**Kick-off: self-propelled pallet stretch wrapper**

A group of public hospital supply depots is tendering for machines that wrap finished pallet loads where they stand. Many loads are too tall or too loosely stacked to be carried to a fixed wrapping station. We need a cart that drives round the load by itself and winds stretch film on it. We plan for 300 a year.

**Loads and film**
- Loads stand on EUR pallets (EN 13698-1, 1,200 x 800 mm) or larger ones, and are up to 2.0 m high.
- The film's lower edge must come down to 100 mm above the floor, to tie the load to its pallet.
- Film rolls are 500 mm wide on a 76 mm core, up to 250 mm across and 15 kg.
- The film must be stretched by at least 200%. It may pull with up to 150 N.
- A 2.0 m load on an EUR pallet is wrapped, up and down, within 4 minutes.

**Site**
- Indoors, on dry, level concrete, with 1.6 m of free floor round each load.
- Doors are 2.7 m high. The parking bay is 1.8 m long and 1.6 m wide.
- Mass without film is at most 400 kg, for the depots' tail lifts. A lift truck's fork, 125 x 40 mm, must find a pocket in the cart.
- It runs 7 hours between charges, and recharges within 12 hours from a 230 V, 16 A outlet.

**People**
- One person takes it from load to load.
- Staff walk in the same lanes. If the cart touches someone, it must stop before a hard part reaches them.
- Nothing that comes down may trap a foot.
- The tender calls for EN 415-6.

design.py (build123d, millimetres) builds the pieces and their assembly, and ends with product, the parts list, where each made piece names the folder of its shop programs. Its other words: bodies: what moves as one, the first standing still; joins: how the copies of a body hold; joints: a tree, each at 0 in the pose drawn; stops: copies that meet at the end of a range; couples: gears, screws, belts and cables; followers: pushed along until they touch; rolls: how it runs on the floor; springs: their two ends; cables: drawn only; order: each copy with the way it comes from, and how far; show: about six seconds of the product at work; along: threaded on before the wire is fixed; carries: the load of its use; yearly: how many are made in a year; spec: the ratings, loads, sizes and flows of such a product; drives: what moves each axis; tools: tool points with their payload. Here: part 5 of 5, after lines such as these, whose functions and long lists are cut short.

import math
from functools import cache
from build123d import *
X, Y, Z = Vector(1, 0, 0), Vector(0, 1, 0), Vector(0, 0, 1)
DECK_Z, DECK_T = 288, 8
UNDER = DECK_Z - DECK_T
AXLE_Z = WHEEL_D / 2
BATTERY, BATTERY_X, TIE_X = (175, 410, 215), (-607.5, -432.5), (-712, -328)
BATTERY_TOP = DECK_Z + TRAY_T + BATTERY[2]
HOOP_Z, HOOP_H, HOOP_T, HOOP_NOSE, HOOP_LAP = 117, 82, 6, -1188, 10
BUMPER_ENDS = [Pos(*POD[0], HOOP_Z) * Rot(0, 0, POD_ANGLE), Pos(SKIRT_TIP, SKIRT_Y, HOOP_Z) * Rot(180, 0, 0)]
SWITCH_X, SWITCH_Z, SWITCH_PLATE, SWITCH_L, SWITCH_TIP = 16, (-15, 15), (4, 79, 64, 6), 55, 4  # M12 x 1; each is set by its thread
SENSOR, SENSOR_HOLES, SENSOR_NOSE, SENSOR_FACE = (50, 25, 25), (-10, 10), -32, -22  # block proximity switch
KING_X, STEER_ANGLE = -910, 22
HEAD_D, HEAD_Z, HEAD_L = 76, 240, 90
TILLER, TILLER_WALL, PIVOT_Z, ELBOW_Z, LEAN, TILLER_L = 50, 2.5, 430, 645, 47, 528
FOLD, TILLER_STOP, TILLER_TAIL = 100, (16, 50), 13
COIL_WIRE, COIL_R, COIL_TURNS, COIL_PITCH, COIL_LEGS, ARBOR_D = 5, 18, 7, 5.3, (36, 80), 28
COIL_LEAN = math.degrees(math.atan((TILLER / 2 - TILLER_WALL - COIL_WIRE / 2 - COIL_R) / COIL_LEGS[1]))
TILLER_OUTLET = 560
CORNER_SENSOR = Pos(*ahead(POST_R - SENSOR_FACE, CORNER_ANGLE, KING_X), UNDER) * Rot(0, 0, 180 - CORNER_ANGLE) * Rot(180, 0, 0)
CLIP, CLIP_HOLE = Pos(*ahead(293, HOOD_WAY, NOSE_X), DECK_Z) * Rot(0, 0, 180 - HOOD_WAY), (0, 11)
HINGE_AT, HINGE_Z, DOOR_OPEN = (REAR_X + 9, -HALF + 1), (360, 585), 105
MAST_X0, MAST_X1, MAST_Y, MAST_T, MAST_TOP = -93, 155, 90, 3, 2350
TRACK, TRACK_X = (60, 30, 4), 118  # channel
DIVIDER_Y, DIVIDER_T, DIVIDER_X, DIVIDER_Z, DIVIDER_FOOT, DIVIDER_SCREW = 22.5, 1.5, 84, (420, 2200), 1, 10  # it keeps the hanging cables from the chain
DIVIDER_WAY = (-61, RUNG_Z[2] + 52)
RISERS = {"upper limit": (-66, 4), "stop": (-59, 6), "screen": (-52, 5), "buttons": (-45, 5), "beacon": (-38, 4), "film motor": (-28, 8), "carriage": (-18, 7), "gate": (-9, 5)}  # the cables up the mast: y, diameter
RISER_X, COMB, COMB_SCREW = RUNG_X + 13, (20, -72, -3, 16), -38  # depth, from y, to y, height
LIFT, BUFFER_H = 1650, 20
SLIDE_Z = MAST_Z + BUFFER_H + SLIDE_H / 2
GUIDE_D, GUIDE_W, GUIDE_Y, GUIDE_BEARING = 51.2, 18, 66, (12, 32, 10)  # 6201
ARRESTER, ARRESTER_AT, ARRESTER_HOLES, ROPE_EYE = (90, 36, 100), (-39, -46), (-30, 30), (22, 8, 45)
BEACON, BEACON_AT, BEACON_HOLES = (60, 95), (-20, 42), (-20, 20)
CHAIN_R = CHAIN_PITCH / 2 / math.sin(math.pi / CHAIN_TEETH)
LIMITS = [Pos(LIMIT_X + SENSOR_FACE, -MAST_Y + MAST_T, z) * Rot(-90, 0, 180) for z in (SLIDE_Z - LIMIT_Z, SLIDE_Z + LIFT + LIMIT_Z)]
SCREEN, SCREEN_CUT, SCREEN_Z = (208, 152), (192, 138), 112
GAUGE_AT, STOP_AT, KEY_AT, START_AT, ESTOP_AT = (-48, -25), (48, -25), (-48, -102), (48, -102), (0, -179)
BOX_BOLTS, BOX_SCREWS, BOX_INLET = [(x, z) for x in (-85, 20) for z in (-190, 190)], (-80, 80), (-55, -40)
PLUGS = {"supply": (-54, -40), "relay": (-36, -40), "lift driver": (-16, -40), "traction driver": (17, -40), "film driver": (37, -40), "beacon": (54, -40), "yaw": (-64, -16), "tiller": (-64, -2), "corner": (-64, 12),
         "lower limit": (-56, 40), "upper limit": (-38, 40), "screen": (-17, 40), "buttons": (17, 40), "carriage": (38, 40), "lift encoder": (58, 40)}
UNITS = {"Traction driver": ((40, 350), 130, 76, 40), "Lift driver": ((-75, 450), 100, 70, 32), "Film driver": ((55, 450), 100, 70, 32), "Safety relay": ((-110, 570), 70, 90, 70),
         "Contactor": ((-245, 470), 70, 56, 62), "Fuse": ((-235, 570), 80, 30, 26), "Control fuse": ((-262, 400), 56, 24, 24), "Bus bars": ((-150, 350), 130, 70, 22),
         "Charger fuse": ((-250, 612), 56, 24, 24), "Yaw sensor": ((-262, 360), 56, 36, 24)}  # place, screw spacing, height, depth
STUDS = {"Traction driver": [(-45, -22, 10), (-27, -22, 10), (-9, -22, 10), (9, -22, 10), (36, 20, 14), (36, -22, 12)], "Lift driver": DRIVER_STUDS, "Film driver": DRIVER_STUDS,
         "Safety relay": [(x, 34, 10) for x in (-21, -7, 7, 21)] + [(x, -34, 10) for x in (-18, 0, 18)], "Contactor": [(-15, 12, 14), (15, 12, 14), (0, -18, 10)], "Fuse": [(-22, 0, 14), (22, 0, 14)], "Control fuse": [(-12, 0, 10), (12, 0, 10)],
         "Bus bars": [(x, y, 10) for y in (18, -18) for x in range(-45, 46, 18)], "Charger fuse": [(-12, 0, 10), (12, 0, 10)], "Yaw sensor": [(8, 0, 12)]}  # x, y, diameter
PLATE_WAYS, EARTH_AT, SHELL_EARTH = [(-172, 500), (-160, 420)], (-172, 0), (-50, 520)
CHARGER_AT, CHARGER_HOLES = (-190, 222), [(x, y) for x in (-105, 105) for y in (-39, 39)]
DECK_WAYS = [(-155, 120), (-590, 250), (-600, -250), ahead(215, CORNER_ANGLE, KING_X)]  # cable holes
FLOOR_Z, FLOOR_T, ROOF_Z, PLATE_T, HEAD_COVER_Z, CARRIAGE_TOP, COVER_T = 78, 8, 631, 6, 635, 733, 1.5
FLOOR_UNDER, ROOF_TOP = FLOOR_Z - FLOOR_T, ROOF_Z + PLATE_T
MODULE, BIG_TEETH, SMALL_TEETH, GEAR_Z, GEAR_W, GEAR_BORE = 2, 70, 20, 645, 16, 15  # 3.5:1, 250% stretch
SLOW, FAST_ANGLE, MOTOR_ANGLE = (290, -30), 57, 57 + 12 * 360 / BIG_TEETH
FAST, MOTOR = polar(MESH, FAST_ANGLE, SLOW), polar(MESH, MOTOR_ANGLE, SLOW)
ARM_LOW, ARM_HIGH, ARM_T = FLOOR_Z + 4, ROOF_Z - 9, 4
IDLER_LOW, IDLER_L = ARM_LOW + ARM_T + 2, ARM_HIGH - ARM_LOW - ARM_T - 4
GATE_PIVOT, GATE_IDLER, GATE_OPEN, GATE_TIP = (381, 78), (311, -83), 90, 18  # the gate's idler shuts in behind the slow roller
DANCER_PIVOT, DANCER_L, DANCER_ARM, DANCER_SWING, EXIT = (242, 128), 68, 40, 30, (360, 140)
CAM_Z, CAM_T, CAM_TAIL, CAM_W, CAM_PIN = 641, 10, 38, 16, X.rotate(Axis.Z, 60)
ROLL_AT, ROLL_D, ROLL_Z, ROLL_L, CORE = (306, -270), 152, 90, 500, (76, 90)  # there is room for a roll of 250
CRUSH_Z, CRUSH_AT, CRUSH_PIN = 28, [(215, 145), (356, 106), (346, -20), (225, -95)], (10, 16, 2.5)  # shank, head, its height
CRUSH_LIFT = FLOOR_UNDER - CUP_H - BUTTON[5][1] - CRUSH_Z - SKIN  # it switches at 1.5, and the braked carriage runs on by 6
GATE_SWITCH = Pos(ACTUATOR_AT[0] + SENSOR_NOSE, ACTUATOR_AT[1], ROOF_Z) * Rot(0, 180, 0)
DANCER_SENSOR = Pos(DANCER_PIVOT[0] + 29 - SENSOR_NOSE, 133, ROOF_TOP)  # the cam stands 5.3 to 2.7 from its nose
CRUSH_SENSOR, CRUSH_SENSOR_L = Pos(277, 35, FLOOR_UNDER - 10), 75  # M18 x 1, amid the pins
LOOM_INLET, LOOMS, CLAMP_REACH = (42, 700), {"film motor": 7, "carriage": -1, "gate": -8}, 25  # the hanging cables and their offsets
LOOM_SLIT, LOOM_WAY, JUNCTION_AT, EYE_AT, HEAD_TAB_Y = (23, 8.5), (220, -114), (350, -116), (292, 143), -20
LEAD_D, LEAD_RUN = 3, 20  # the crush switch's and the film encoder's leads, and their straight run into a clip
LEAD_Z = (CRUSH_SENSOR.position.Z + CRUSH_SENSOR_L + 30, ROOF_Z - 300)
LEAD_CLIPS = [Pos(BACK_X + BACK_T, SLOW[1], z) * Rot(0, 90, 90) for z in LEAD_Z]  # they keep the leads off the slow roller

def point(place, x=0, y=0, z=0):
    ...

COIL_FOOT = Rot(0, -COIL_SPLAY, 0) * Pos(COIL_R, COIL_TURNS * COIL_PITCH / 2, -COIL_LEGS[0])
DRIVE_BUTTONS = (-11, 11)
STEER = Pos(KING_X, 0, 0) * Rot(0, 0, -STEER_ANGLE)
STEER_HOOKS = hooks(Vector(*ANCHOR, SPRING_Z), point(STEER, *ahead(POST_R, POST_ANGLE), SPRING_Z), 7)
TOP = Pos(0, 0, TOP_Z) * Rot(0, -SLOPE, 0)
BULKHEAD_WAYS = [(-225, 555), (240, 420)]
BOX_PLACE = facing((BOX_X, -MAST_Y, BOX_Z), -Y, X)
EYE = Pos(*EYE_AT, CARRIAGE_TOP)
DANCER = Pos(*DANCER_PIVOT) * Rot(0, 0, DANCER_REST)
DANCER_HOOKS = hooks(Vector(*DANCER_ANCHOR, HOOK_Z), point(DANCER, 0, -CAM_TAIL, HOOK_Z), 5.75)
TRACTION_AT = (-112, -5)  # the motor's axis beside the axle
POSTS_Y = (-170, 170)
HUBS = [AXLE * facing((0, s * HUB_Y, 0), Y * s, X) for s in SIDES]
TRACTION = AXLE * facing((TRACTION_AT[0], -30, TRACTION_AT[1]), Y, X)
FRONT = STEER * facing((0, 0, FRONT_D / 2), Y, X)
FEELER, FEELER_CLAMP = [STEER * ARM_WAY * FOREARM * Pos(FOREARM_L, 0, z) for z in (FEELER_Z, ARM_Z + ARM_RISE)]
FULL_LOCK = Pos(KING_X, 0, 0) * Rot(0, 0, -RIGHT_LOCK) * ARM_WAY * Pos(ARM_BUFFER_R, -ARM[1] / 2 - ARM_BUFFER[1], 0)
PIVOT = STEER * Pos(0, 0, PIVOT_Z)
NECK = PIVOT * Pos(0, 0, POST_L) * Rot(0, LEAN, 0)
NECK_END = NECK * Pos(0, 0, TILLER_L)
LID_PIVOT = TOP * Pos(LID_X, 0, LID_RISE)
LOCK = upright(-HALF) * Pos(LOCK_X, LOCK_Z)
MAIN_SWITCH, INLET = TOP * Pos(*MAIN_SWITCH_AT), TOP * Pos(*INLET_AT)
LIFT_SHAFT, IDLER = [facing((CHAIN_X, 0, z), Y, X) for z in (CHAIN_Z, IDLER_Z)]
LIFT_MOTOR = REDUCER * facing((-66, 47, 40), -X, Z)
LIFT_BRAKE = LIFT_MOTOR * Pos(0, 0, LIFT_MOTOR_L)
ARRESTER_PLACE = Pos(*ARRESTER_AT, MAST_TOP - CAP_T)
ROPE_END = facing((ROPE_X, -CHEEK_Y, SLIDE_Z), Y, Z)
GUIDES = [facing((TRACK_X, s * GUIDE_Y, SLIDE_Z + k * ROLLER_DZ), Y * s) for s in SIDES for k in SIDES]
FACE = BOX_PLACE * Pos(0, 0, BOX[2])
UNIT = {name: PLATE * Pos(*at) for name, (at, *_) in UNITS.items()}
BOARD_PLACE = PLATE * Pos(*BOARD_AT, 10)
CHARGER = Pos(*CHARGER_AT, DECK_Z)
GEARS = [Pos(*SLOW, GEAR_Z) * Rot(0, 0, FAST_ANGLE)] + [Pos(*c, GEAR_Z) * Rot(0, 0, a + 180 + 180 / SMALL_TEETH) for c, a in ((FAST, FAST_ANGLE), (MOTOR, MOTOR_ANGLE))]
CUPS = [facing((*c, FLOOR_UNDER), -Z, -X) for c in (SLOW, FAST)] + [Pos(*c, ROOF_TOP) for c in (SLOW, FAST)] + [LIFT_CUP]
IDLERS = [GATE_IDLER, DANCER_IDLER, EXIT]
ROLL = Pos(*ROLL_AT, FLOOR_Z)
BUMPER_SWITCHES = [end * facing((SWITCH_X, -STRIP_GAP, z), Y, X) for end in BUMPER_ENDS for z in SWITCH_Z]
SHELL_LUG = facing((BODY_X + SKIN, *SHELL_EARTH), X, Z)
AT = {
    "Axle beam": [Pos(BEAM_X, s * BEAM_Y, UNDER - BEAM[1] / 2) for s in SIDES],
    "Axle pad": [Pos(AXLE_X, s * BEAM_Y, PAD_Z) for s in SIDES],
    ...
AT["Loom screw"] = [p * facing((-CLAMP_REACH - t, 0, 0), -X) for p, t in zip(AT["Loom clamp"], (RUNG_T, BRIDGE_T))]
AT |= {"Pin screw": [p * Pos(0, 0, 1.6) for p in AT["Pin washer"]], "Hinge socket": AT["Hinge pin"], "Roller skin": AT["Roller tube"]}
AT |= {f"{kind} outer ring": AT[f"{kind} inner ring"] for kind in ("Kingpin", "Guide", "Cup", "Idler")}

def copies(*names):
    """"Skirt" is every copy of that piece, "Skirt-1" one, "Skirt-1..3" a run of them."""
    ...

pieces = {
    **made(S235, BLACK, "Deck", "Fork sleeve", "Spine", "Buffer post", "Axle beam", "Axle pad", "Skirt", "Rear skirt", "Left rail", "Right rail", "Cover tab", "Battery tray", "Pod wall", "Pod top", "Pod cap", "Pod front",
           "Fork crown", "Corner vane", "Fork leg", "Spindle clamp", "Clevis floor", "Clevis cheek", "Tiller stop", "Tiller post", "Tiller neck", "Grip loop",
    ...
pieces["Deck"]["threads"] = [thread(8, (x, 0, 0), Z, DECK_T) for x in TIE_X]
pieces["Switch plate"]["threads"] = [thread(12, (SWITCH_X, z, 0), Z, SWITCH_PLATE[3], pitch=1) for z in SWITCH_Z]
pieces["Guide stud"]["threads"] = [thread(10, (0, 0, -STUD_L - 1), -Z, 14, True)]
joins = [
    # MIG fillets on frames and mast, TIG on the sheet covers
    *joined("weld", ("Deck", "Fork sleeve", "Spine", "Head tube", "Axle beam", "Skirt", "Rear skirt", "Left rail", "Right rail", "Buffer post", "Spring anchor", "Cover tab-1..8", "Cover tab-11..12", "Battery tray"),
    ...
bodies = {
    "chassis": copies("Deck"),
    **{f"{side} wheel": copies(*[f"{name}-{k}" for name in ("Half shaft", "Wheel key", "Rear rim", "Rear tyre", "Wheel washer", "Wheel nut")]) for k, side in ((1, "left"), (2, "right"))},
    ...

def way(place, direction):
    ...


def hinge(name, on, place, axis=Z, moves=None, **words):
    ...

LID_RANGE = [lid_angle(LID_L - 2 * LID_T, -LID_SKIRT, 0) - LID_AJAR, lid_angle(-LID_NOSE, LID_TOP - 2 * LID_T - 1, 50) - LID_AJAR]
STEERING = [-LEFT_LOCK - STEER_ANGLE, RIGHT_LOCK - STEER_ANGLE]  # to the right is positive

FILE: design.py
joints = [
    hinge("left wheel", "chassis", HUBS[0]),
    hinge("right wheel", "chassis", HUBS[1], -Z),
    hinge("steering", "chassis", STEER * Pos(0, 0, HEAD_Z), -Z, "fork", range=STEERING, holds_by="load"),  # the spring presses the feeler on the load; with none there, it goes to the right stop
    hinge("front wheel", "fork", FRONT, -Z),
    hinge("feeler wheel", "fork", FEELER),
    hinge("tiller", "fork", PIVOT, -Y, range=[0, FOLD], holds_by="hand"),  # its spring stands it up
    hinge("lid", "chassis", LID_PIVOT, -Y, range=LID_RANGE, holds_by=["Friction washer-1", "Lid-1"]),
    hinge("door", "chassis", Pos(*HINGE_AT, HINGE_Z[0]), range=[0, DOOR_OPEN], after={"lock": 90}),
    hinge("lock", "door", LOCK),  # a quarter turn between stops inside the lock
    {"name": "lift", "type": "slide", "on": "chassis", "moves": "carriage", "at": [TRACK_X, 0, SLIDE_Z], "axis": [0, 0, 1], "range": [0, LIFT]},
    hinge("lift shaft", "chassis", LIFT_SHAFT, -Z),
    hinge("top sprocket", "chassis", IDLER, -Z),
    *[hinge(f"guide roller {k}", "carriage", place) for k, place in enumerate(GUIDES, 1)],
    hinge("film pinion", "carriage", GEARS[2]),
    hinge("slow roller", "carriage", GEARS[0]),
    hinge("fast roller", "carriage", GEARS[1]),
    hinge("gate", "carriage", Pos(*GATE_PIVOT, ARM_LOW), range=[0, GATE_OPEN], holds_by=["Gate magnet switch-1", "Gate actuator-1"]),
    hinge("dancer", "carriage", DANCER * Pos(0, 0, ARM_LOW), -Z, range=[0, DANCER_SWING], holds_by="load"),
    *[hinge(f"{name} idler", on, Pos(*c, IDLER_LOW)) for name, on, c in zip(("gate", "dancer", "exit"), ("gate", "dancer", "carriage"), IDLERS)],
    hinge("film roll", "carriage", ROLL, holds_by=["Thrust washer-1", "Upper core seat-1"]),
    {"name": "crush plate", "type": "slide", "on": "carriage", "moves": "crush plate", "at": [*CRUSH_AT[0], CRUSH_Z], "axis": [0, 0, 1], "range": [0, CRUSH_LIFT], "holds_by": "load"},
    {"name": "crush plunger", "type": "slide", "on": "carriage", "moves": "crush plunger", "at": list(point(CRUSH_SENSOR)), "axis": [0, 0, 1], "range": [0, CRUSH_LIFT]},
]

stops = [{"joint": joint, "at": at, "between": pair} for joint, at, *pair in (
    ("steering", STEERING[0], "Stop pin-2", "Stop pin-1"), ("steering", STEERING[1], "Feeler arm-1", "Steering buffer-1"),
    ("tiller", 0, "Tiller post-1", "Tiller stop-2"), ("tiller", FOLD, "Tiller post-1", "Tiller stop-3"),
    ("lid", LID_RANGE[1], "Lid-1", "Hood top-1"), ("lid", LID_RANGE[0], "Lid-1", "Body shell-1"),
    ("door", 0, "Side door-1", "Body shell-1"), ("door", DOOR_OPEN, "Hinge socket-1", "Hinge pin-1"),
    ("lift", 0, "Slide stop-1", "Rubber buffer-1"), ("lift", LIFT, "Slide stop-3", "Rubber buffer-3"),
    ("gate", 0, "Gate actuator-1", "Gate magnet switch-1"), ("gate", GATE_OPEN, "Gate guard-1", "Gate dowel-1"),
    ("dancer", 0, "Dancer cam-1", "Stop dowel-2"), ("dancer", DANCER_SWING, "Dancer cam-1", "Stop dowel-1"),
    ("crush plate", 0, "Crush pin-1", "Carriage floor-1"), ("crush plate", CRUSH_LIFT, "Crush plate-1", "Cup screw-1"))]


# ---- Cables

def cable(d, finish, *route):
    """route: the corners, each on the body last named (the chassis at first). Bends have a radius of 3.2 diameters."""
    corners, body = [], "chassis"
    for item in route:
        if isinstance(item, str):
            body = item
        else:
            corners.append((body, Vector(item)))
    ways = [(b - a).normalized() for (_, a), (_, b) in zip(corners, corners[1:])]
    through = [(*corners[0], ways[0])]
    for (body, at), into, out in zip(corners[1:], ways, ways[1:]):
        reach = 3.2 * d * math.tan(math.radians(into.get_angle(out)) / 2)
        through += [(body, at - into * reach, into), (body, at + out * reach, out)]
    return {"d": d, "finish": finish, "through": [[body, list(at), list(heading)] for body, at, heading in (*through, (*corners[-1], ways[-1]))]}


def stud(name, k):
    return point(UNIT[name], *STUDS[name][k][:2], UNITS[name][3] + 8)


def plug(name):
    return point(BOARD_PLACE, *PLUGS[name], 1.6)


def off(terminal, y):
    """From a terminal on the electrical plate straight out to y."""
    return [terminal, (terminal.X, y, terminal.Z)]


def onto(terminal, y):
    return off(terminal, y)[::-1]


def link(d, finish, a, b, y, *corners):
    """From one terminal on the plate to another."""
    return cable(d, finish, *off(a, y), *[(x, y, z) for x, z in corners], *onto(b, y))


def behind(terminal, y, hole, dx, dz, to_y):
    """From a terminal through a hole of the plate."""
    x, z = PLATE_WAYS[hole][0] + dx, PLATE_WAYS[hole][1] + dz
    return [*off(terminal, y), (x, y, z), (x, to_y, z)]


def over(terminal, y, z, x, to_y):
    """From a terminal over the plate's top edge and round the mast's left front corner."""
    return [*off(terminal, y), (terminal.X, y, z), (terminal.X, -120, z), (x, -120, z), (x, to_y, z)]


def gland(place, length=20):
    """Into the tail of a proximity switch."""
    x = SENSOR_NOSE + SENSOR[0] + 5
    return [point(place, x + length, 0, SENSOR[2] / 2), point(place, x, 0, SENSOR[2] / 2)]


def tail(place, length):
    """Into the end of a barrel switch."""
    return [point(place, z=length + 30), point(place, z=length)]


def post(battery, y, z):
    return [(BATTERY_X[battery], y, BATTERY_TOP + 14), (BATTERY_X[battery], y, z)]


def junction(x, y, z):
    return [(JUNCTION_AT[0] + x, JUNCTION_AT[1] + y, ROOF_TOP + 30), (JUNCTION_AT[0] + x, JUNCTION_AT[1] + y, z)]


def rising(name, y, z):
    """In at the mast's front, and up into the lowest comb."""
    return [(RISER_X, y, z), (RISER_X, y, 760), (RISER_X, RISERS[name][0], 850)]


def into_box(name, x, dz):
    """From the combs through the control box's back."""
    hole, y = point(BOX_PLACE, *BOX_INLET), RISERS[name][0]
    return [(RISER_X, y, hole.Z + dz), (hole.X + x, y, hole.Z + dz), (hole.X + x, BOX_WIRES, hole.Z + dz)]


def jumper(a, b):
    """Between two switches of the control box."""
    return cable(2.5, GREY, point(FACE, *a), point(FACE, *a[:2], -72), point(FACE, *b[:2], -72), point(FACE, *b))


def hanging(name):
    """Through the divider to its clamp, down in a loop that rolls as the carriage climbs, and out through the slot into the head."""
    (slot, hole), (fixed, moving), aside = LOOM_INLET, map(point, AT["Loom clamp"]), LOOMS[name]
    x, over_clamp = fixed.X - aside, DIVIDER_WAY[1] + 0.8 * aside
    return [(RISER_X, RISERS[name][0], over_clamp), (x, slot, over_clamp), "carriage",
            *[(a, slot, b - aside) for a, b in ((x, 430), (moving.X + aside, 430), (moving.X + aside, 560), (172 + aside, 560), (172 + aside, hole), (232, hole))]]


def down(x, y, z, dx, dy, low):
    """From the junction block through the carriage's roof."""
    return ["carriage", *junction(x, y, z), *[(LOOM_WAY[0] + dx, LOOM_WAY[1] + dy, height) for height in (z, low)]]


def clipped(k, y):
    """Through a lead clip, and along the carriage's back to y."""
    return [point(LEAD_CLIPS[k], along, 0, LEAD_D + 1) for along in (-LEAD_RUN, y - SLOW[1])]


RED, DARK, GREY = "red rubber", "black rubber", "grey rubber"
BOX_WIRES, UPPER_SWITCH_Z = -MAST_Y - 22, HOOP_Z + SWITCH_Z[1]
PLUS, MINUS = [[stud("Bus bars", k + row) for k in range(6)] for row in (0, 6)]
ISOLATOR_ENDS = [[point(MAIN_SWITCH, x, 0, z) for z in (-52, -80)] for x in (-5, 5)]
(LEFT_WAY_Y, LEFT_WAY_Z), (RIGHT_WAY_Y, RIGHT_WAY_Z) = BULKHEAD_WAYS
AXLE_WAY, RIGHT_BUMPER_WAY, LEFT_BUMPER_WAY, CORNER_WAY = [Vector(*p) for p in DECK_WAYS]

# Rails
#   24 V battery, 120 Ah, 63 A slow fuse: two batteries in series, fuse, main switch (16 mm2).
#   24 V drives, 47 A rated, 114 A for seconds: through the contactor to the bus bars; on to the traction driver (16 mm2), and by a 30 A fuse each to the lift and film drivers (4 mm2).
#   24 V control, 2 A: from the main switch through the 5 A control fuse to the board; the board feeds screen, relay, beacon, buttons and sensors, and makes 5 V 0.5 A for its logic.
#   230 V 2.5 A: inlet to charger; deck and body shell each have an earth screw on bare metal. The charger gives 24 V 15 A to the minus bar and, through its 20 A fuse, to the main fuse (2.5 mm2).
# Drives
#   Traction motor, 21 A, 60 A peak: traction driver, two 10 mm2 leads; its brake and encoder: one cable to the same driver. The driver ramps at 0.5 m/s2.
#   Lift motor, 12 A, 24 A peak: lift driver, two 4 mm2 leads; its brake: a cable to the same driver; its encoder: the board.
#   Film motor, 14 A, 30 A peak: film driver, 2 x 2.5 mm2 in the hanging loop, junction block, two leads; its encoder: the carriage's signal cable.
# Stops, all wired past the microcontroller
#   Safety relay: both its channels run in series through the emergency stop, the four bumper switches, the gate switch (its own cable in the hanging loop) and the charger's inhibit contacts.
#     One output drops the contactor; the other, SAFE, is the enable of all three drivers. So all drives are cut and both brakes close.
#     It pulls in again only when the green button's second contact is pressed and let go, and the contactor's mirror contact is shut.
#     Held in its sprung position, the key bridges the bumper switches and sets driving by hand, so that the cart can be backed off; the traction brake has a hand release too.
#   Crush switch: signal cable, then the board's copper to the lift driver's down enable and the traction driver's second enable. Lifting stays live, and the controller raises the carriage by 100.
#     The lift driver's up enable and both direction enables of the film driver are bridged to SAFE in their plugs.
#   Corner switch: its cable, then the board's copper to the traction driver's slow-speed input, 50 m/min. At that speed the cart leans with 0.08 g; with a full roll at the top it would tip at 0.24 g.
#     The bumper trips before it reaches the front wheel, but the braked cart runs on further than the hoop gives, so its track is kept clear of people.
# Sensors and signals
#   Start with its lamp, stop, key and gauge share one cable to the board. Tiller buttons, both lift limits, the yaw sensor, which counts the laps, and the beacon have one each. Screen: RS-485 cable.
#   Dancer sensor: junction block, signal cable in the hanging loop, the board.
#   The beacon sounds for 3 s before a start and flashes while the cart runs. By hand the cart goes at 25 m/min at most, and backward only with the carriage on its lower limit.
cables = [
    # Battery and bus bars
    cable(8, DARK, *post(0, POSTS_Y[1], 550), *post(1, POSTS_Y[1], 550)[::-1]),
    cable(8, RED, *post(1, POSTS_Y[0], 570), (-370, LEFT_WAY_Y, 570), *onto(stud("Fuse", 0), LEFT_WAY_Y)),
    cable(8, DARK, *post(0, POSTS_Y[0], 548), (-530, LEFT_WAY_Y, 548), (-285, LEFT_WAY_Y, 548), (-285, LEFT_WAY_Y, MINUS[0].Z), *onto(MINUS[0], LEFT_WAY_Y)),
    cable(8, RED, *off(stud("Fuse", 1), -224), *ISOLATOR_ENDS[0][::-1]),
    cable(8, RED, *ISOLATOR_ENDS[1], (-185, -256, 575), *onto(stud("Contactor", 0), -262)),
    link(8, RED, stud("Contactor", 1), PLUS[0], -250),
    link(8, DARK, MINUS[5], stud("Traction driver", 0), -228),
    link(8, RED, PLUS[5], stud("Traction driver", 1), -240),
    link(5, DARK, MINUS[3], stud("Lift driver", 0), -252),
    link(5, RED, PLUS[3], stud("Lift driver", 1), -211),
    link(5, DARK, MINUS[4], stud("Film driver", 0), -260),
    link(5, RED, PLUS[4], stud("Film driver", 1), -211),
    # Charger
    cable(8, DARK, point(INLET, 0, 0, -26), point(INLET, 0, 0, -110), (-160, 247, 560), (-45, 247, 560), (-45, 247, DECK_Z + 35), point(CHARGER, 105, 25, 35)),
    cable(4, "yellow rubber", point(INLET, 12, 0, -26), point(INLET, 12, 0, -60), (-135, EARTH_AT[1], 560), (-135, EARTH_AT[1], DECK_Z + 2.8), (EARTH_AT[0] + 20, EARTH_AT[1], DECK_Z + 2.8)),
    cable(4, "yellow rubber", point(INLET, 0, 12, -26), point(INLET, 0, 12, -60), point(SHELL_LUG, 80, 0, 2.8), point(SHELL_LUG, 20, 0, 2.8)),
    cable(3, GREY, *behind(stud("Safety relay", 5), -256, 0, -4, -18, CHARGER_AT[1]), (-70, CHARGER_AT[1], 482), (-70, CHARGER_AT[1], DECK_Z + 35), point(CHARGER, 105, 0, 35)),
    link(6, RED, stud("Fuse", 1), stud("Charger fuse", 1), -210),
    cable(4, RED, *behind(stud("Charger fuse", 0), -202, 0, -10, 12, 197), (-66, 197, 512), (-66, 197, DECK_Z + 38), point(CHARGER, 105, -25, 38)),
    cable(4, DARK, *behind(MINUS[1], -200, 1, -16, 0, 60), (-190, 60, 520), (-190, 197, 520), (-54, 197, 520), (-54, 197, DECK_Z + 32), point(CHARGER, 105, -25, 32)),
    # Motors
    *[cable(6, finish, *behind(stud("Traction driver", 2 + k), -268 - 8 * k, 1, 4 * s, -12, -60), (-160 + 4 * s, -60, 335), AXLE_WAY + (5 * s, -3, 335), AXLE_WAY + (5 * s, -3, 215), (-192 + 6 * s, 110, 170),
            (-192 + 6 * s, 110, AXLE_Z + TRACTION_AT[1] + 10 * s), point(TRACTION, -58, -10 * s, 140)) for k, (s, finish) in enumerate(((1, RED), (-1, DARK)))],
    cable(5, GREY, *behind(stud("Traction driver", 5), -284, 1, 12, -6, -70), (-148, -70, 350), AXLE_WAY + (0, 6, 350), AXLE_WAY + (0, 6, 220), (-175, 160, 165), (-175, 160, AXLE_Z + TRACTION_AT[1]), point(TRACTION, -50, 0, 190)),
    *[cable(5, finish, *behind(stud("Lift driver", 2 + k), -222 - 8 * k, 0, 2, -12 + 8 * k, 127 + 20 * k), point(LIFT_MOTOR, 50, 20 * k - 10, 140)) for k, finish in enumerate((RED, DARK))],
    cable(4, GREY, *behind(stud("Lift driver", 5), -238, 0, -6, 3, 137), (point(LIFT_BRAKE, 0, 0, 18).X, 137, 503), point(LIFT_BRAKE, 46, 0, 18)),
    cable(4, GREY, *over(plug("lift encoder"), -182, 696, -125, 110), point(LIFT_BRAKE, 145, 0, 48), point(LIFT_BRAKE, 34, 0, 48)),
    cable(RISERS["film motor"][1], DARK, *behind((stud("Film driver", 2) + stud("Film driver", 3)) / 2, -248, 0, 12, 4, -20), *rising("film motor", -20, 504), *hanging("film motor"), *junction(2, 4, 693)[::-1]),
    *[cable(4, finish, *down(*start, ROOF_Z - 240), (MOTOR[0] + x, -60, ROOF_Z - 240), (MOTOR[0] + x, MOTOR[1] - 44, ROOF_Z - 240)) for finish, start, x in ((RED, (-14, 5, 683, 2, 8), -6), (DARK, (-8, 3, 688, -2, 5), -20))],
    # Control
    link(5, RED, stud("Contactor", 0), stud("Control fuse", 0), -246),
    link(3, RED, stud("Control fuse", 1), plug("supply") - X * 2, -272),
    link(3, DARK, MINUS[2], plug("supply") + X * 2, -290, (-40, 400)),
    link(4, GREY, plug("relay"), stud("Safety relay", 6), -246, (-50, 512)),
    link(4, GREY, stud("Safety relay", 4), stud("Contactor", 2), -280),
    link(4, GREY, plug("yaw"), stud("Yaw sensor", 0), -298),
    link(4, GREY, plug("lift driver"), stud("Lift driver", 4), -208),
    link(4, GREY, plug("traction driver"), stud("Traction driver", 4), -218, (100, 490)),
    link(4, GREY, plug("film driver"), stud("Film driver", 4), -208),
    cable(4, GREY, *over(plug("lower limit"), -182, 640, -125, -48), (RISER_X, -48, 640), (RISER_X, -48, 590), point(LIMITS[0], 65, 40, SENSOR[2] / 2), *gland(LIMITS[0], 42)),
    cable(4, GREY, *over(plug("upper limit"), -182, 646, -125, -51), *rising("upper limit", -51, 646), (RISER_X, RISERS["upper limit"][0], 1850), point(LIMITS[1], 65, -200, SENSOR[2] / 2), *gland(LIMITS[1], 42)),
    cable(5, GREY, *over(plug("screen"), -184, 660, -125, -38), *rising("screen", -38, 660), *into_box("screen", -6, 6), point(FACE, -35, SCREEN_Z - 53, -73), point(FACE, -35, SCREEN_Z - 53, -42)),
    cable(5, GREY, *over(plug("buttons"), -184, 667, -125, -32), *rising("buttons", -32, 667), *into_box("buttons", 6, 6), point(FACE, *KEY_AT, -73), point(FACE, *KEY_AT, -50)),
    cable(6, GREY, *over(stud("Safety relay", 3), -252, 653, -134, -45), *rising("stop", -45, 653), *into_box("stop", 0, -7), point(FACE, -70, -150, -73), point(FACE, *ESTOP_AT, -73), point(FACE, *ESTOP_AT, -50)),
    cable(4, GREY, *over(plug("beacon"), -198, 673, -125, -27), *rising("beacon", -27, 673), *[(x, y, DIVIDER_Z[1] + 22) for x, y in ((RISER_X, RISERS["beacon"][0]), (RISER_X, BEACON_AT[1]), BEACON_AT)], (*BEACON_AT, MAST_TOP)),
    jumper((ESTOP_AT[0] + 6, ESTOP_AT[1], -50), (START_AT[0], START_AT[1] - 5, -50)),
    jumper((ESTOP_AT[0], ESTOP_AT[1] + 6, -50), (KEY_AT[0], KEY_AT[1] - 6, -50)),
    jumper((KEY_AT[0] + 6, KEY_AT[1], -50), (START_AT[0] - 4, START_AT[1], -50)),
    jumper((START_AT[0], START_AT[1] + 5, -50), (STOP_AT[0], STOP_AT[1] - 5, -50)),
    jumper((STOP_AT[0] - 4, STOP_AT[1], -50), (GAUGE_AT[0] + 18, GAUGE_AT[1], -30)),
    cable(4, GREY, *off(stud("Safety relay", 0), -246), (-290, -246, 604), (-290, LEFT_WAY_Y - 16, LEFT_WAY_Z + 5), LEFT_BUMPER_WAY + Z * (LEFT_WAY_Z + 5), LEFT_BUMPER_WAY + Z * UPPER_SWITCH_Z, (-690, -270, UPPER_SWITCH_Z),
          *tail(BUMPER_SWITCHES[1], SWITCH_L)),
    cable(4, GREY, *over(stud("Safety relay", 1), -246, 685, -270, RIGHT_WAY_Y + 10), (-270, RIGHT_WAY_Y + 10, RIGHT_WAY_Z), RIGHT_BUMPER_WAY + Z * RIGHT_WAY_Z, RIGHT_BUMPER_WAY + Z * 150, *tail(BUMPER_SWITCHES[2], SWITCH_L)),
    *[cable(3, GREY, *[point(BUMPER_SWITCHES[k + n], -3.6, 0, SWITCH_L + z) for n, z in ((0, 0), (0, 12), (1, 12), (1, 0))]) for k in (0, 2)],
    cable(4, GREY, *behind(plug("corner"), -292, 0, 0, 16, -100), (-280, -100, 516), (-280, RIGHT_WAY_Y - 8, 516), (-280, RIGHT_WAY_Y - 8, RIGHT_WAY_Z), (-710, RIGHT_WAY_Y - 8, RIGHT_WAY_Z), CORNER_WAY + Z * RIGHT_WAY_Z,
          CORNER_WAY + Z * (UNDER - SENSOR[2] / 2), gland(CORNER_SENSOR)[1]),
    cable(5, DARK, *behind(plug("tiller"), -270, 0, -14, -4, -110), (-290, -110, 496), (-290, RIGHT_WAY_Y, 496), (-290, RIGHT_WAY_Y, RIGHT_WAY_Z - 12), (-700, RIGHT_WAY_Y, RIGHT_WAY_Z - 12),
          point(CLIP, -38, 0, 42), point(CLIP, -21, 0, 6), point(CLIP, 52, 0, 6), (KING_X - 20, 125, 340),
          "tiller", point(PIVOT, 0, 42, 60), point(PIVOT, 0, 42, TILLER_OUTLET - PIVOT_Z), point(PIVOT, 0, 0, TILLER_OUTLET - PIVOT_Z), point(NECK), point(NECK_END, 0, DRIVE_BUTTONS[0], -70), point(NECK_END, 0, DRIVE_BUTTONS[0], -21)),
    cable(2, RED, "tiller", *[point(NECK_END, 0, y, z) for y, z in ((-7.5, -21), (-7.5, -34), (11, -34), (11, -21))]),
    # Carriage
    cable(RISERS["carriage"][1], GREY, *over(plug("carriage"), -190, 680, -125, -12), *rising("carriage", -12, 680), *hanging("carriage"), *junction(12, 4, 701)[::-1]),
    cable(RISERS["gate"][1], GREY, *over(stud("Safety relay", 2), -250, 690, -140, -4), *rising("gate", -4, 690), *hanging("gate"), *junction(19, 6, 708)[::-1]),
    cable(4, GREY, "carriage", *junction(19, -6, 684), (382, -90, 684), (382, DANCER_SENSOR.position.Y, 684), *gland(DANCER_SENSOR, 40)),
    cable(4, GREY, "carriage", *junction(6, -7, 716), (*EYE_AT, 716), point(EYE)),
    cable(4, GREY, *down(-20, 0, 681, 0, 0, ROOF_Z - SENSOR[2] / 2), gland(GATE_SWITCH)[1]),
    cable(LEAD_D, GREY, *down(-10, -6, 686, -2, -5, LEAD_Z[0]), *clipped(0, CRUSH_SENSOR.position.Y), *tail(CRUSH_SENSOR, CRUSH_SENSOR_L)),
    cable(LEAD_D, GREY, *down(-18, -6, 680, 2, -8, LEAD_Z[1]), *clipped(1, MOTOR[1]), (*MOTOR, LEAD_Z[1]), (*MOTOR, ROOF_Z - 270)),
    # The arrester's rope, which its reel keeps taut
    cable(4, "steel", point(ARRESTER_PLACE, ARRESTER[0] / 2 - 8, 0, -ARRESTER[2]), "carriage", point(ROPE_END, ROPE_EYE[2], 0, ROPE_EYE[1] / 2)),
]


def put(source, travel, *names):
    """One step; source is the way it comes from. A name that starts with @ is a group."""
    what = [c for name in names for c in ([name] if name[0] == "@" else copies(name))]
    return [{"put": what, "from": list(source), "travel": travel} if travel else {"put": what}]


def first(*names):
    return put(None, 0, *names)


def screwed(*names, travel=45):
    """Screws, nuts and washers that go on along their own axes: one step for each direction."""
    steps = {}
    for name in copies(*names):
        piece, _, number = name.partition("-")
        steps.setdefault(tuple(round(v, 4) + 0.0 for v in way(AT[piece][int(number) - 1], Z)), []).append(name)
    return [{"put": what, "from": list(source), "travel": travel} for source, what in steps.items()]


def moved(names, *path):
    return [{"put": [c for name in names for c in ([name] if name[0] == "@" else copies(name))], "path": [list(leg) for leg in path]}]


def in_place(name, how):
    return [{"put": copies(name), "in_place": how}]


def group(name, *steps):
    return [{"group": name, "steps": sum(steps, [])}]


def bearing(kind, k):
    return f"{kind} inner ring-{k}", f"{kind} outer ring-{k}"


UP, ACROSS, FORWARD = way(TOP, Z), way(STEER, Y), way(STEER, -X)
BUMPER_OUT = [way(end, -Y) for end in BUMPER_ENDS]


def roller_steps(k):
    return group(f"roller {k}", first(f"Roller shaft-{k}"), put(-Z, 60, f"Roller disc-{2 * k - 1}"), put(Z, 100, f"Roller disc-{2 * k}"), put(Z, 600, f"Roller tube-{k}"), put(Z, 600, f"Roller skin-{k}"))


def idler_steps(k, axle_name):
    return group(f"idler {k}", first(f"Idler tube-{k}"), put(Z, 560, axle_name), put(-Z, 30, *bearing("Idler", 2 * k - 1)), put(Z, 30, *bearing("Idler", 2 * k)))


def cup_steps(k):
    return group(f"cup {k}", first(f"Bearing cup-{k}"), put(way(CUPS[k - 1], -Z), 30, *bearing("Cup", k)))


def switch_steps(k):
    inward = -BUMPER_OUT[k - 1]
    return group(f"switch {k}", first(f"Switch plate-{k}"), screwed(f"Bumper switch-{2 * k - 1}..{2 * k}"), screwed(f"Bumper switch nut-{2 * k - 1}..{2 * k}")) + moved([f"@switch {k}"], inward * 10, -Z * 130)


def guide_steps(k):
    out = way(GUIDES[k - 1], Z)
    return group(f"guide {k}", first(f"Guide roller-{k}"), put(-out, 30, *bearing("Guide", k)), put(-out, 40, f"Guide stud-{k}")) + put(out, 40, f"@guide {k}")


order = sum([
    # Chassis
    first("Deck"), put(Z, 120, "Head tube"), put(-Z, 80, "Fork sleeve"), put(-Z, 80, "Spine"), put(-Z, 120, "Axle beam"), put(-Z, 40, "Axle pad"), put(-Z, 40, "Stop pin-1", "Spring anchor", "Buffer post"),
    put(-Z, 220, "Skirt"), put(X, 40, "Rear skirt"), put(-Y, 80, "Left rail"), put(Y, 40, "Right rail"),
    group("pod", first("Pod top"), put(-Z, 40, "Pod wall"), put(-Z, 130, "Pod front")), put(-Y, 140, "@pod"), put(Z, 40, "Cover tab-1..8", "Cover tab-11..12", "Battery tray"),
    screwed("Deck grommet"), put(Z, 20, "Cable clip"), screwed("Unit screw-23"), put(way(FULL_LOCK, Y), 30, "Steering buffer"), moved(["Buffer nut"], way(FULL_LOCK, -Y) * 17, -Z * 50),
    # Drive axle
    put(-Z, 160, "Transaxle", "Traction motor", "Traction brake", "Half shaft"), screwed("Axle screw", travel=30), put(X, 20, "Wheel key"),
    put(-Y, 110, "Rear rim-1", "Rear tyre-1"), put(Y, 110, "Rear rim-2", "Rear tyre-2"), screwed("Wheel washer"), screwed("Wheel nut"),
    # Steering
    put(-Z, 40, "Proximity switch-1"), screwed("Long sensor screw-1..2"),
    group("fork", first("Fork crown"), put(Z, 30, "Kingpin"), put(-Z, 30, "Fork leg"), put(Z, 30, "Spring post", "Stop pin-2"), put(Z, 20, "Corner vane"), put(-Z, 40, "Feeler arm"), put(Z, 70, "Spindle clamp"),
          put(-Z, 140, "Front tyre", "Front rim", "Front sleeve"), put(-ACROSS, 100, "Front axle bolt"), put(ACROSS, 30, "Front axle nut"), put(Z, 140, *bearing("Kingpin", 1))),
    put(-Z, 160, "@fork"), put(Z, 110, "Kingpin spacer"), put(Z, 60, *bearing("Kingpin", 2)), put(-FORWARD, 10, "Kingpin key"),
    group("steering head", first("Clevis floor"), put(-Z, 30, "Steering hub"), put(Z, 30, "Clevis cheek"), put(-FORWARD, 30, "Tiller stop-1..2"), put(FORWARD, 50, "Tiller stop-3")),
    put(Z, 50, "@steering head"), put(Z, 120, "Kingpin screw"), put(-Z, 40, "Steering spring"),
    group("feeler", first("Feeler spindle"), put(-Z, 100, "Feeler tyre", "Feeler rim", "Feeler sleeve"), screwed("Large washer-1"), screwed("Spindle screw-1")),
    put(-Z, 80, "@feeler"), screwed("Large washer-2"), screwed("Spindle screw-4"), screwed("Clamp screw"),
    # Bumper
    switch_steps(1), switch_steps(2),
    put(BUMPER_OUT[0], 30, "Strip spacer-1"), put(BUMPER_OUT[1], 20, "Strip spacer-2"), put(Z, 20, "Pod cap"), put(Z, 20, "Pod screw"),
    put(BUMPER_OUT[0], 30, "Bumper spring-1"), put(BUMPER_OUT[1], 20, "Bumper spring-2"), put(-Z, 120, "Bumper hoop"), screwed("Strip screw", "Bumper screw", travel=25), screwed("Bumper nut", travel=20),
    # Mast and lift
    group("left wall", first("Left mast side"), screwed("Service cover nut-1..4", "Mast wall nut-1..4", travel=15), put(Z, 2100, "Guide rail-1"), put(Y, 60, "Cap lug-1")),
    group("right wall", first("Right mast side"), screwed("Service cover nut-5..8", "Mast wall nut-5..8", travel=15), put(Z, 2100, "Guide rail-2"), put(-Y, 60, "Cap lug-2")),
    group("slide", first("Slide cheek-1"), put(Y, 30, "Slide bridge"), put(Y, 30, "Slide cheek-2"), put(-Z, 20, "Slide stop-1..2"), put(Z, 20, "Slide stop-3..4"),
          *[guide_steps(k) for k in range(1, 5)], screwed("Guide washer", travel=20), screwed("Guide nut", travel=20),
          screwed("Side pad"), screwed("Side pad nut", travel=20), put(Y, 20, "Rope eye"), put(-Y, 30, "Rope bolt"), put(Y, 20, "Rope nut"),
          put(-X, 30, "Chain anchor", "Loom clamp-2"), screwed("Anchor screw"), screwed("Loom screw-2", travel=110)),
    group("mast head", first("Idler yoke"), put(-Z, 80, "Idler sprocket", "Idler sleeve"), put(-Y, 110, "Idler bolt"), put(Y, 30, "Idler nut")),
    cup_steps(5), group("divider", first("Cable divider"), screwed("Divider nut", travel=15), put(-Y, 20, "Divider grommet")),
    group("mast", first("Mast foot"), put(-Y, 60, "@left wall"), put(Y, 200, "Mast rung"), put(Y, 60, "@right wall"), put(X, 40, "Slot cover"),
          put(Z, 20, "Rubber buffer-1..2"), moved(["Proximity switch-2..3"], Y * 55, -X * 220), screwed("Sensor screw"), put(Z, 2100, "@slide"), moved(["Loom clamp-1"], X * 5, Z * 60, -X * 80), screwed("Loom screw-1"),
          moved(["Cable comb"], X * 5, Y * 25, Z * 60, -X * 80), screwed("Rung screw-1..3"), put(Z, 1950, "@divider"), screwed("Rung screw-4..8"),
          put(-X, 180, "Drive sprocket"), group("shaft", first("Lift shaft"), put(X, 20, "Sprocket key", "Reducer key")), put(Y, 220, "@shaft"), put(-X, 130, "Sprocket set screw"),
          put(-Y, 40, "@cup 5"), screwed("Lift cup screw"), moved(["Lift cup nut"], Y * 45, -X * 200), put(Z, 160, "@mast head"), in_place("Lift chain", "threaded"),
          group("cap", first("Mast cap"), screwed("Rubber buffer-3..4"), put(-Z, 20, "Load arrester"), screwed("Arrester screw"), put(Z, 20, "Beacon"), screwed("Beacon screw")),
          put(Z, 130, "@cap"), put(-X, 150, "Tension nut"), screwed("Cap screw", "Tension screw", "Panel screw-9..10"),
          put(-X, 30, "Service cover"), screwed("Panel screw-1..8")),
    put(Z, 60, "@mast"), screwed("Mast bolt"), moved(["Mast nut-1..2"], -Z * 70, -X * 100, -Z * 200), screwed("Mast nut-3..6", travel=25),
    # Carriage, built on the bench
    roller_steps(1), roller_steps(2), idler_steps(1, "Idler axle-1"), idler_steps(2, "Idler axle-2"), idler_steps(3, "Tie axle"), *[cup_steps(k) for k in range(1, 5)],
    group("gate", first("Gate guard"), put(-X, 40, "Gate end"), put(Z, 600, "Gate shaft"), put(X, 30, "Gate handle"), screwed("Handle screw", travel=15), put(-X, 60, "@idler 1"), screwed("Idler screw-1..2"),
          put(-Z, 20, "Gate actuator"), screwed("Actuator screw")),
    group("dancer", first("Dancer shaft"), put(-Z, 40, "Dancer arm-1"), put(Z, 50, "Dancer arm-2"), put(X, 60, "@idler 2"), screwed("Idler screw-3..4")),
    group("roof", first("Carriage roof"), put(Z, 30, "Cover tab-10"), put(-Z, 30, "Pivot bush-3..4", "Carriage grommet"), put(Z, 30, "Stop dowel", "Anchor stud", "Dancer sensor", "Junction block"), screwed("Unit screw-21..22", "Dancer sensor screw"),
          put(-Z, 30, "Gate magnet switch"), screwed("Long sensor screw-3..4"), put(-Z, 70, "Film gearmotor", "Film motor shaft"), screwed("Motor screw")),
    group("core seats", first("Seat tube"), put(-Z, 40, "Lower core seat"), put(Z, 420, "Core ring"), put(Z, 40, "Upper core seat")),
    group("head cover", first("Head cover"), put(Z, 30, "Photo eye"), screwed("Eye screw")),
    group("carriage", first("Carriage back"), put(-Z, 30, "Carriage floor"), put(X, 30, "Ledge", "Carriage nut"), put(Z, 30, "Pivot bush-1..2", "Gate dowel"), put(X, 20, "Back grommet", "Lead clip"), screwed("Lead clip screw"),
          put(Z, 60, "Crush switch", "Crush plunger"), screwed("Crush switch nut", travel=70), put(Z, 60, "Crush pin"),
          put(-Z, 30, "@cup 1"), put(-Z, 30, "@cup 2"), screwed("Cup screw-1..6"), put(Z, 40, "@gate"), put(Z, 40, "@roller 1"), put(Z, 40, "@roller 2"), put(Z, 40, "@dancer"), put(Z, 40, "@idler 3"), screwed("Idler screw-5"),
          put(Z, 400, "@roof"), put(Z, 30, "Roof dowel"), screwed("Roof screw", "Idler screw-6"), put(Z, 50, "@cup 3"), put(Z, 50, "@cup 4"), screwed("Cup screw-7..12"),
          *[put(way(g, X), 8, f"Gear key-{k}") for k, g in enumerate(GEARS, 1)], put(Z, 40, "Stretch gear"), put(Z, 40, "Pinion"), screwed("Gear washer"), screwed("Gear screw"),
          group("cam", first("Dancer cam"), put(Z, 20, "Cam stud")), put(Z, 30, "@cam"), put(way(DANCER, CAM_PIN), 60, "Cam pin"), put(Z, 40, "Dancer spring"),
          put(Z, 110, "@head cover"), screwed("Cover screw-13", "Panel screw-11..12"),
          put(Z, 30, "Roll spindle"), screwed("Spindle screw-3"), put(Z, 500, "Drag washer"), put(Z, 500, "@core seats"),
          put(Z, 40, "Thrust washer"), put(Z, 40, "Roll brake spring"), put(Z, 20, "Brake washer"), screwed("Spindle screw-2"),
          put(-Z, 30, "Crush plate"), screwed("Crush screw")),
    put(X, 100, "@carriage"), screwed("Carriage screw", travel=25),
    put(Y, 100, "Lift reducer", "Lift motor", "Lift brake", "Lift output"), screwed("Reducer screw", travel=110), put(Y, 20, "Shaft washer"), put(Y, 30, "Shaft screw"),
    # Electrics
    moved(["Electrical plate"], Z * 40, -Y * 200), moved(["Charger"], Z * 32, Y * 200), put(Z, 400, "Earth lug-1"), screwed("Plate screw"), put(Z, 30, "Earth screw"), put(-Y, 40, "Traction driver", "Motor driver", "Safety relay", "Contactor", "Fuse", "Control fuse", "Charger fuse", "Yaw sensor", "Bus bars", "Board post"), screwed("Unit screw-1..20"),
    put(-Y, 30, "Control board", "Plate grommet"), screwed("Board screw"),
    put(Z, 40, "Battery pad"), put(Z, 60, "Battery-1"), put(Z, 60, "Battery-2"), put(Z, 60, "Tie rod"), put(Z, 40, "Battery bar"), screwed("Tie nut"),
    # Covers
    group("body", first("Body shell"), put(X, 30, "Cover tab-9", "Hinge pin"), put(Y, 40, "Cover tab-13..14"), put(-X, 20, "Bulkhead grommet", "Shell earth screw"), put(X, 20, "Earth lug-2"), put(X, 20, "Shell earth nut"),
          put(UP, 70, "Main switch", "Main switch knob"), screwed("Button nut-5", travel=60), put(UP, 40, "Charging inlet"), screwed("Inlet screw")),
    moved(["@body"], Z * 35, -X * 4, Z * 465, -X * 450), screwed("Cover screw-9..12", travel=20), put(Y, 30, "Right panel"), screwed("Cover screw-5..8"),
    group("door", first("Side door"), put(-Y, 30, "Hinge socket"), put(-Y, 40, "Lock case", "Lock cylinder", "Lock handle"), screwed("Lock screw"), put(Y, 20, "Lock cam"), put(Y, 30, "Lock cam screw")),
    moved(["@door"], Z * 35, -Y * 80),
    group("hood", first("Hood wall"), put(Z, 30, "Hood top"), screwed("Flush pull"), put(UP, 30, "Left lid bracket", "Right lid bracket"), screwed("Bracket screw"), screwed("Bracket nut"),
          put(UP, 50, "Lid"), put(UP, 40, "Friction washer"), screwed("Lid screw"), screwed("Lid nut", travel=20)),
    put(Z, 450, "@hood"), screwed("Cover screw-1..4"),
    group("buttons", first("Button plate"), screwed("Drive button"), screwed("Drive button nut")),
    group("tiller", first("Tiller neck"), put(way(NECK, Z), 30, "Neck nut"), put(-Z, 40, "Tiller post"), put(-ACROSS, 30, "Grip loop-1"), put(ACROSS, 30, "Grip loop-2"), put(ACROSS, 20, "Tiller grommet"), put(way(NECK, Z), 40, "@buttons"), screwed("Button plate screw"),
          group("coil", first("Tiller spring"), put(ACROSS, 50, "Coil arbor")), put(-Z, 130, "@coil")),
    put(Z, 120, "@tiller"), put(ACROSS, 70, "Tiller pin"), screwed("Pin washer", travel=15), screwed("Pin screw", travel=20),
    group("box back", first("Box back"), screwed("Box nut", travel=15)), put(-Y, 30, "@box back"), put(-Y, 30, "Box grommet"), screwed("Box bolt"),
    group("panel", first("Control box"), put(-Y, 60, "Touch screen", "Screen glass"), put(-Y, 70, "Battery gauge", "Stop button", "Key switch", "Start button", "Emergency stop"), screwed("Button nut-1..4", travel=60)),
    put(-Y, 110, "@panel"), screwed("Box screw"), put(Z, 520, "Film core", "Film"),
], [])


def wrapping(side, height):
    """The cart runs along one side of the load and feeds film while the carriage goes to a height."""
    turns = {"film pinion": 1440, "film roll": -200, "feeler wheel": -250, "gate idler": 950, "dancer idler": -3400, "exit idler": 3400}
    guides = {f"guide roller {k}": s * math.degrees(2 * height / GUIDE_D) for k, s in enumerate((1, -1, -1, 1), 1)}
    return {"move": {"roll": 700 * side, "lift": height, **guides, **{joint: side * angle for joint, angle in turns.items()}}, "seconds": 2.2, "steady": True}

product = {
    "name": "Self-propelled pallet stretch wrapper robot",
    "yearly": 300,
    "pieces": pieces,
    "bodies": bodies,
    "joins": joins,
    "joints": joints,
    "stops": stops,
    "couples": [
        {"follows": "lift shaft", "drive": "lift", "ratio": math.degrees(1 / CHAIN_R), "between": ["Drive sprocket-1", "Chain anchor-1"], "belt": "Lift chain-1"},  # it is the shaft that drives the lift
        {"follows": "top sprocket", "drive": "lift shaft", "between": ["Idler sprocket-1", "Drive sprocket-1"], "belt": "Lift chain-1"},
        {"follows": "slow roller", "drive": "film pinion", "ratio": -SMALL_TEETH / BIG_TEETH, "between": ["Stretch gear-1", "Pinion-2"]},
        {"follows": "fast roller", "drive": "slow roller", "ratio": -BIG_TEETH / SMALL_TEETH, "between": ["Pinion-1", "Stretch gear-1"]},
    ],
    "followers": [{"joint": "crush plunger", "between": ["Crush plunger-1", "Crush plate-1"], "toward": -1}],
    "springs": [
        {"copy": "Steering spring-1", "from": ["chassis", list(STEER_HOOKS[0])], "to": ["fork", list(STEER_HOOKS[1])]},
        {"copy": "Dancer spring-1", "from": ["carriage", list(DANCER_HOOKS[0])], "to": ["dancer", list(DANCER_HOOKS[1])]},
        {"copy": "Tiller spring-1", "from": ["fork", list(point(PIVOT * COIL_FOOT))],
         "to": ["tiller", list(point(PIVOT * Rot(0, COIL_LEAN, 0), COIL_R, -COIL_TURNS * COIL_PITCH / 2, COIL_LEGS[1]))]},
    ],
    "drives": [
        *[{"joint": f"{side} wheel", "by": ["Traction motor-1", f"Half shaft-{k}"], "rated": 17.5, "peak": 50, "speed": 588, "brake": True, "with": f"{other} wheel"}
          for k, side, other in ((1, "left", "right"), (2, "right", "left"))],  # one motor and a differential, 80 m/min
        {"joint": "lift", "by": ["Lift motor-1", "Lift output-1"], "rated": 950, "peak": 1900, "speed": 92, "brake": True},  # 35 N m at the sprocket
        {"joint": "film pinion", "by": ["Film gearmotor-1", "Film motor shaft-1"], "rated": 6.5, "peak": 16, "speed": 1920},
    ],
    "tools": [{"on": "Lower core seat-1", "at": [*ROLL_AT, ROLL_Z], "payload_kg": 15}],
    "rolls": {"along": [-1, 0, 0], "wheels": [["left wheel", "Rear tyre-1"], ["right wheel", "Rear tyre-2"], ["front wheel", "Front tyre-1"]]},
    "cables": cables,
    "order": order,
    "show": [
        {"move": {"steering": -STEER_ANGLE, "tiller": 85}, "seconds": 0.8},
        {"move": {"tiller": 0, "dancer": 15}, "seconds": 0.6},
        wrapping(1, LIFT),
        {"move": {"steering": STEERING[1], "dancer": 25}, "seconds": 0.6},
        {"move": {"steering": -STEER_ANGLE, "dancer": 15}, "seconds": 0.4},
        wrapping(2, 0),
    ],
    "carries": [{"on": ["Lower core seat-1"], "newtons": 150}],
    "spec": {"grams": 330000, "volts": 24, "watts": 380, "run_hours": 7,
             "loads": [{"on": "Idler tube-3", "newtons": 150, "way": [0, 1, 0]}]},  # the film's pull
}
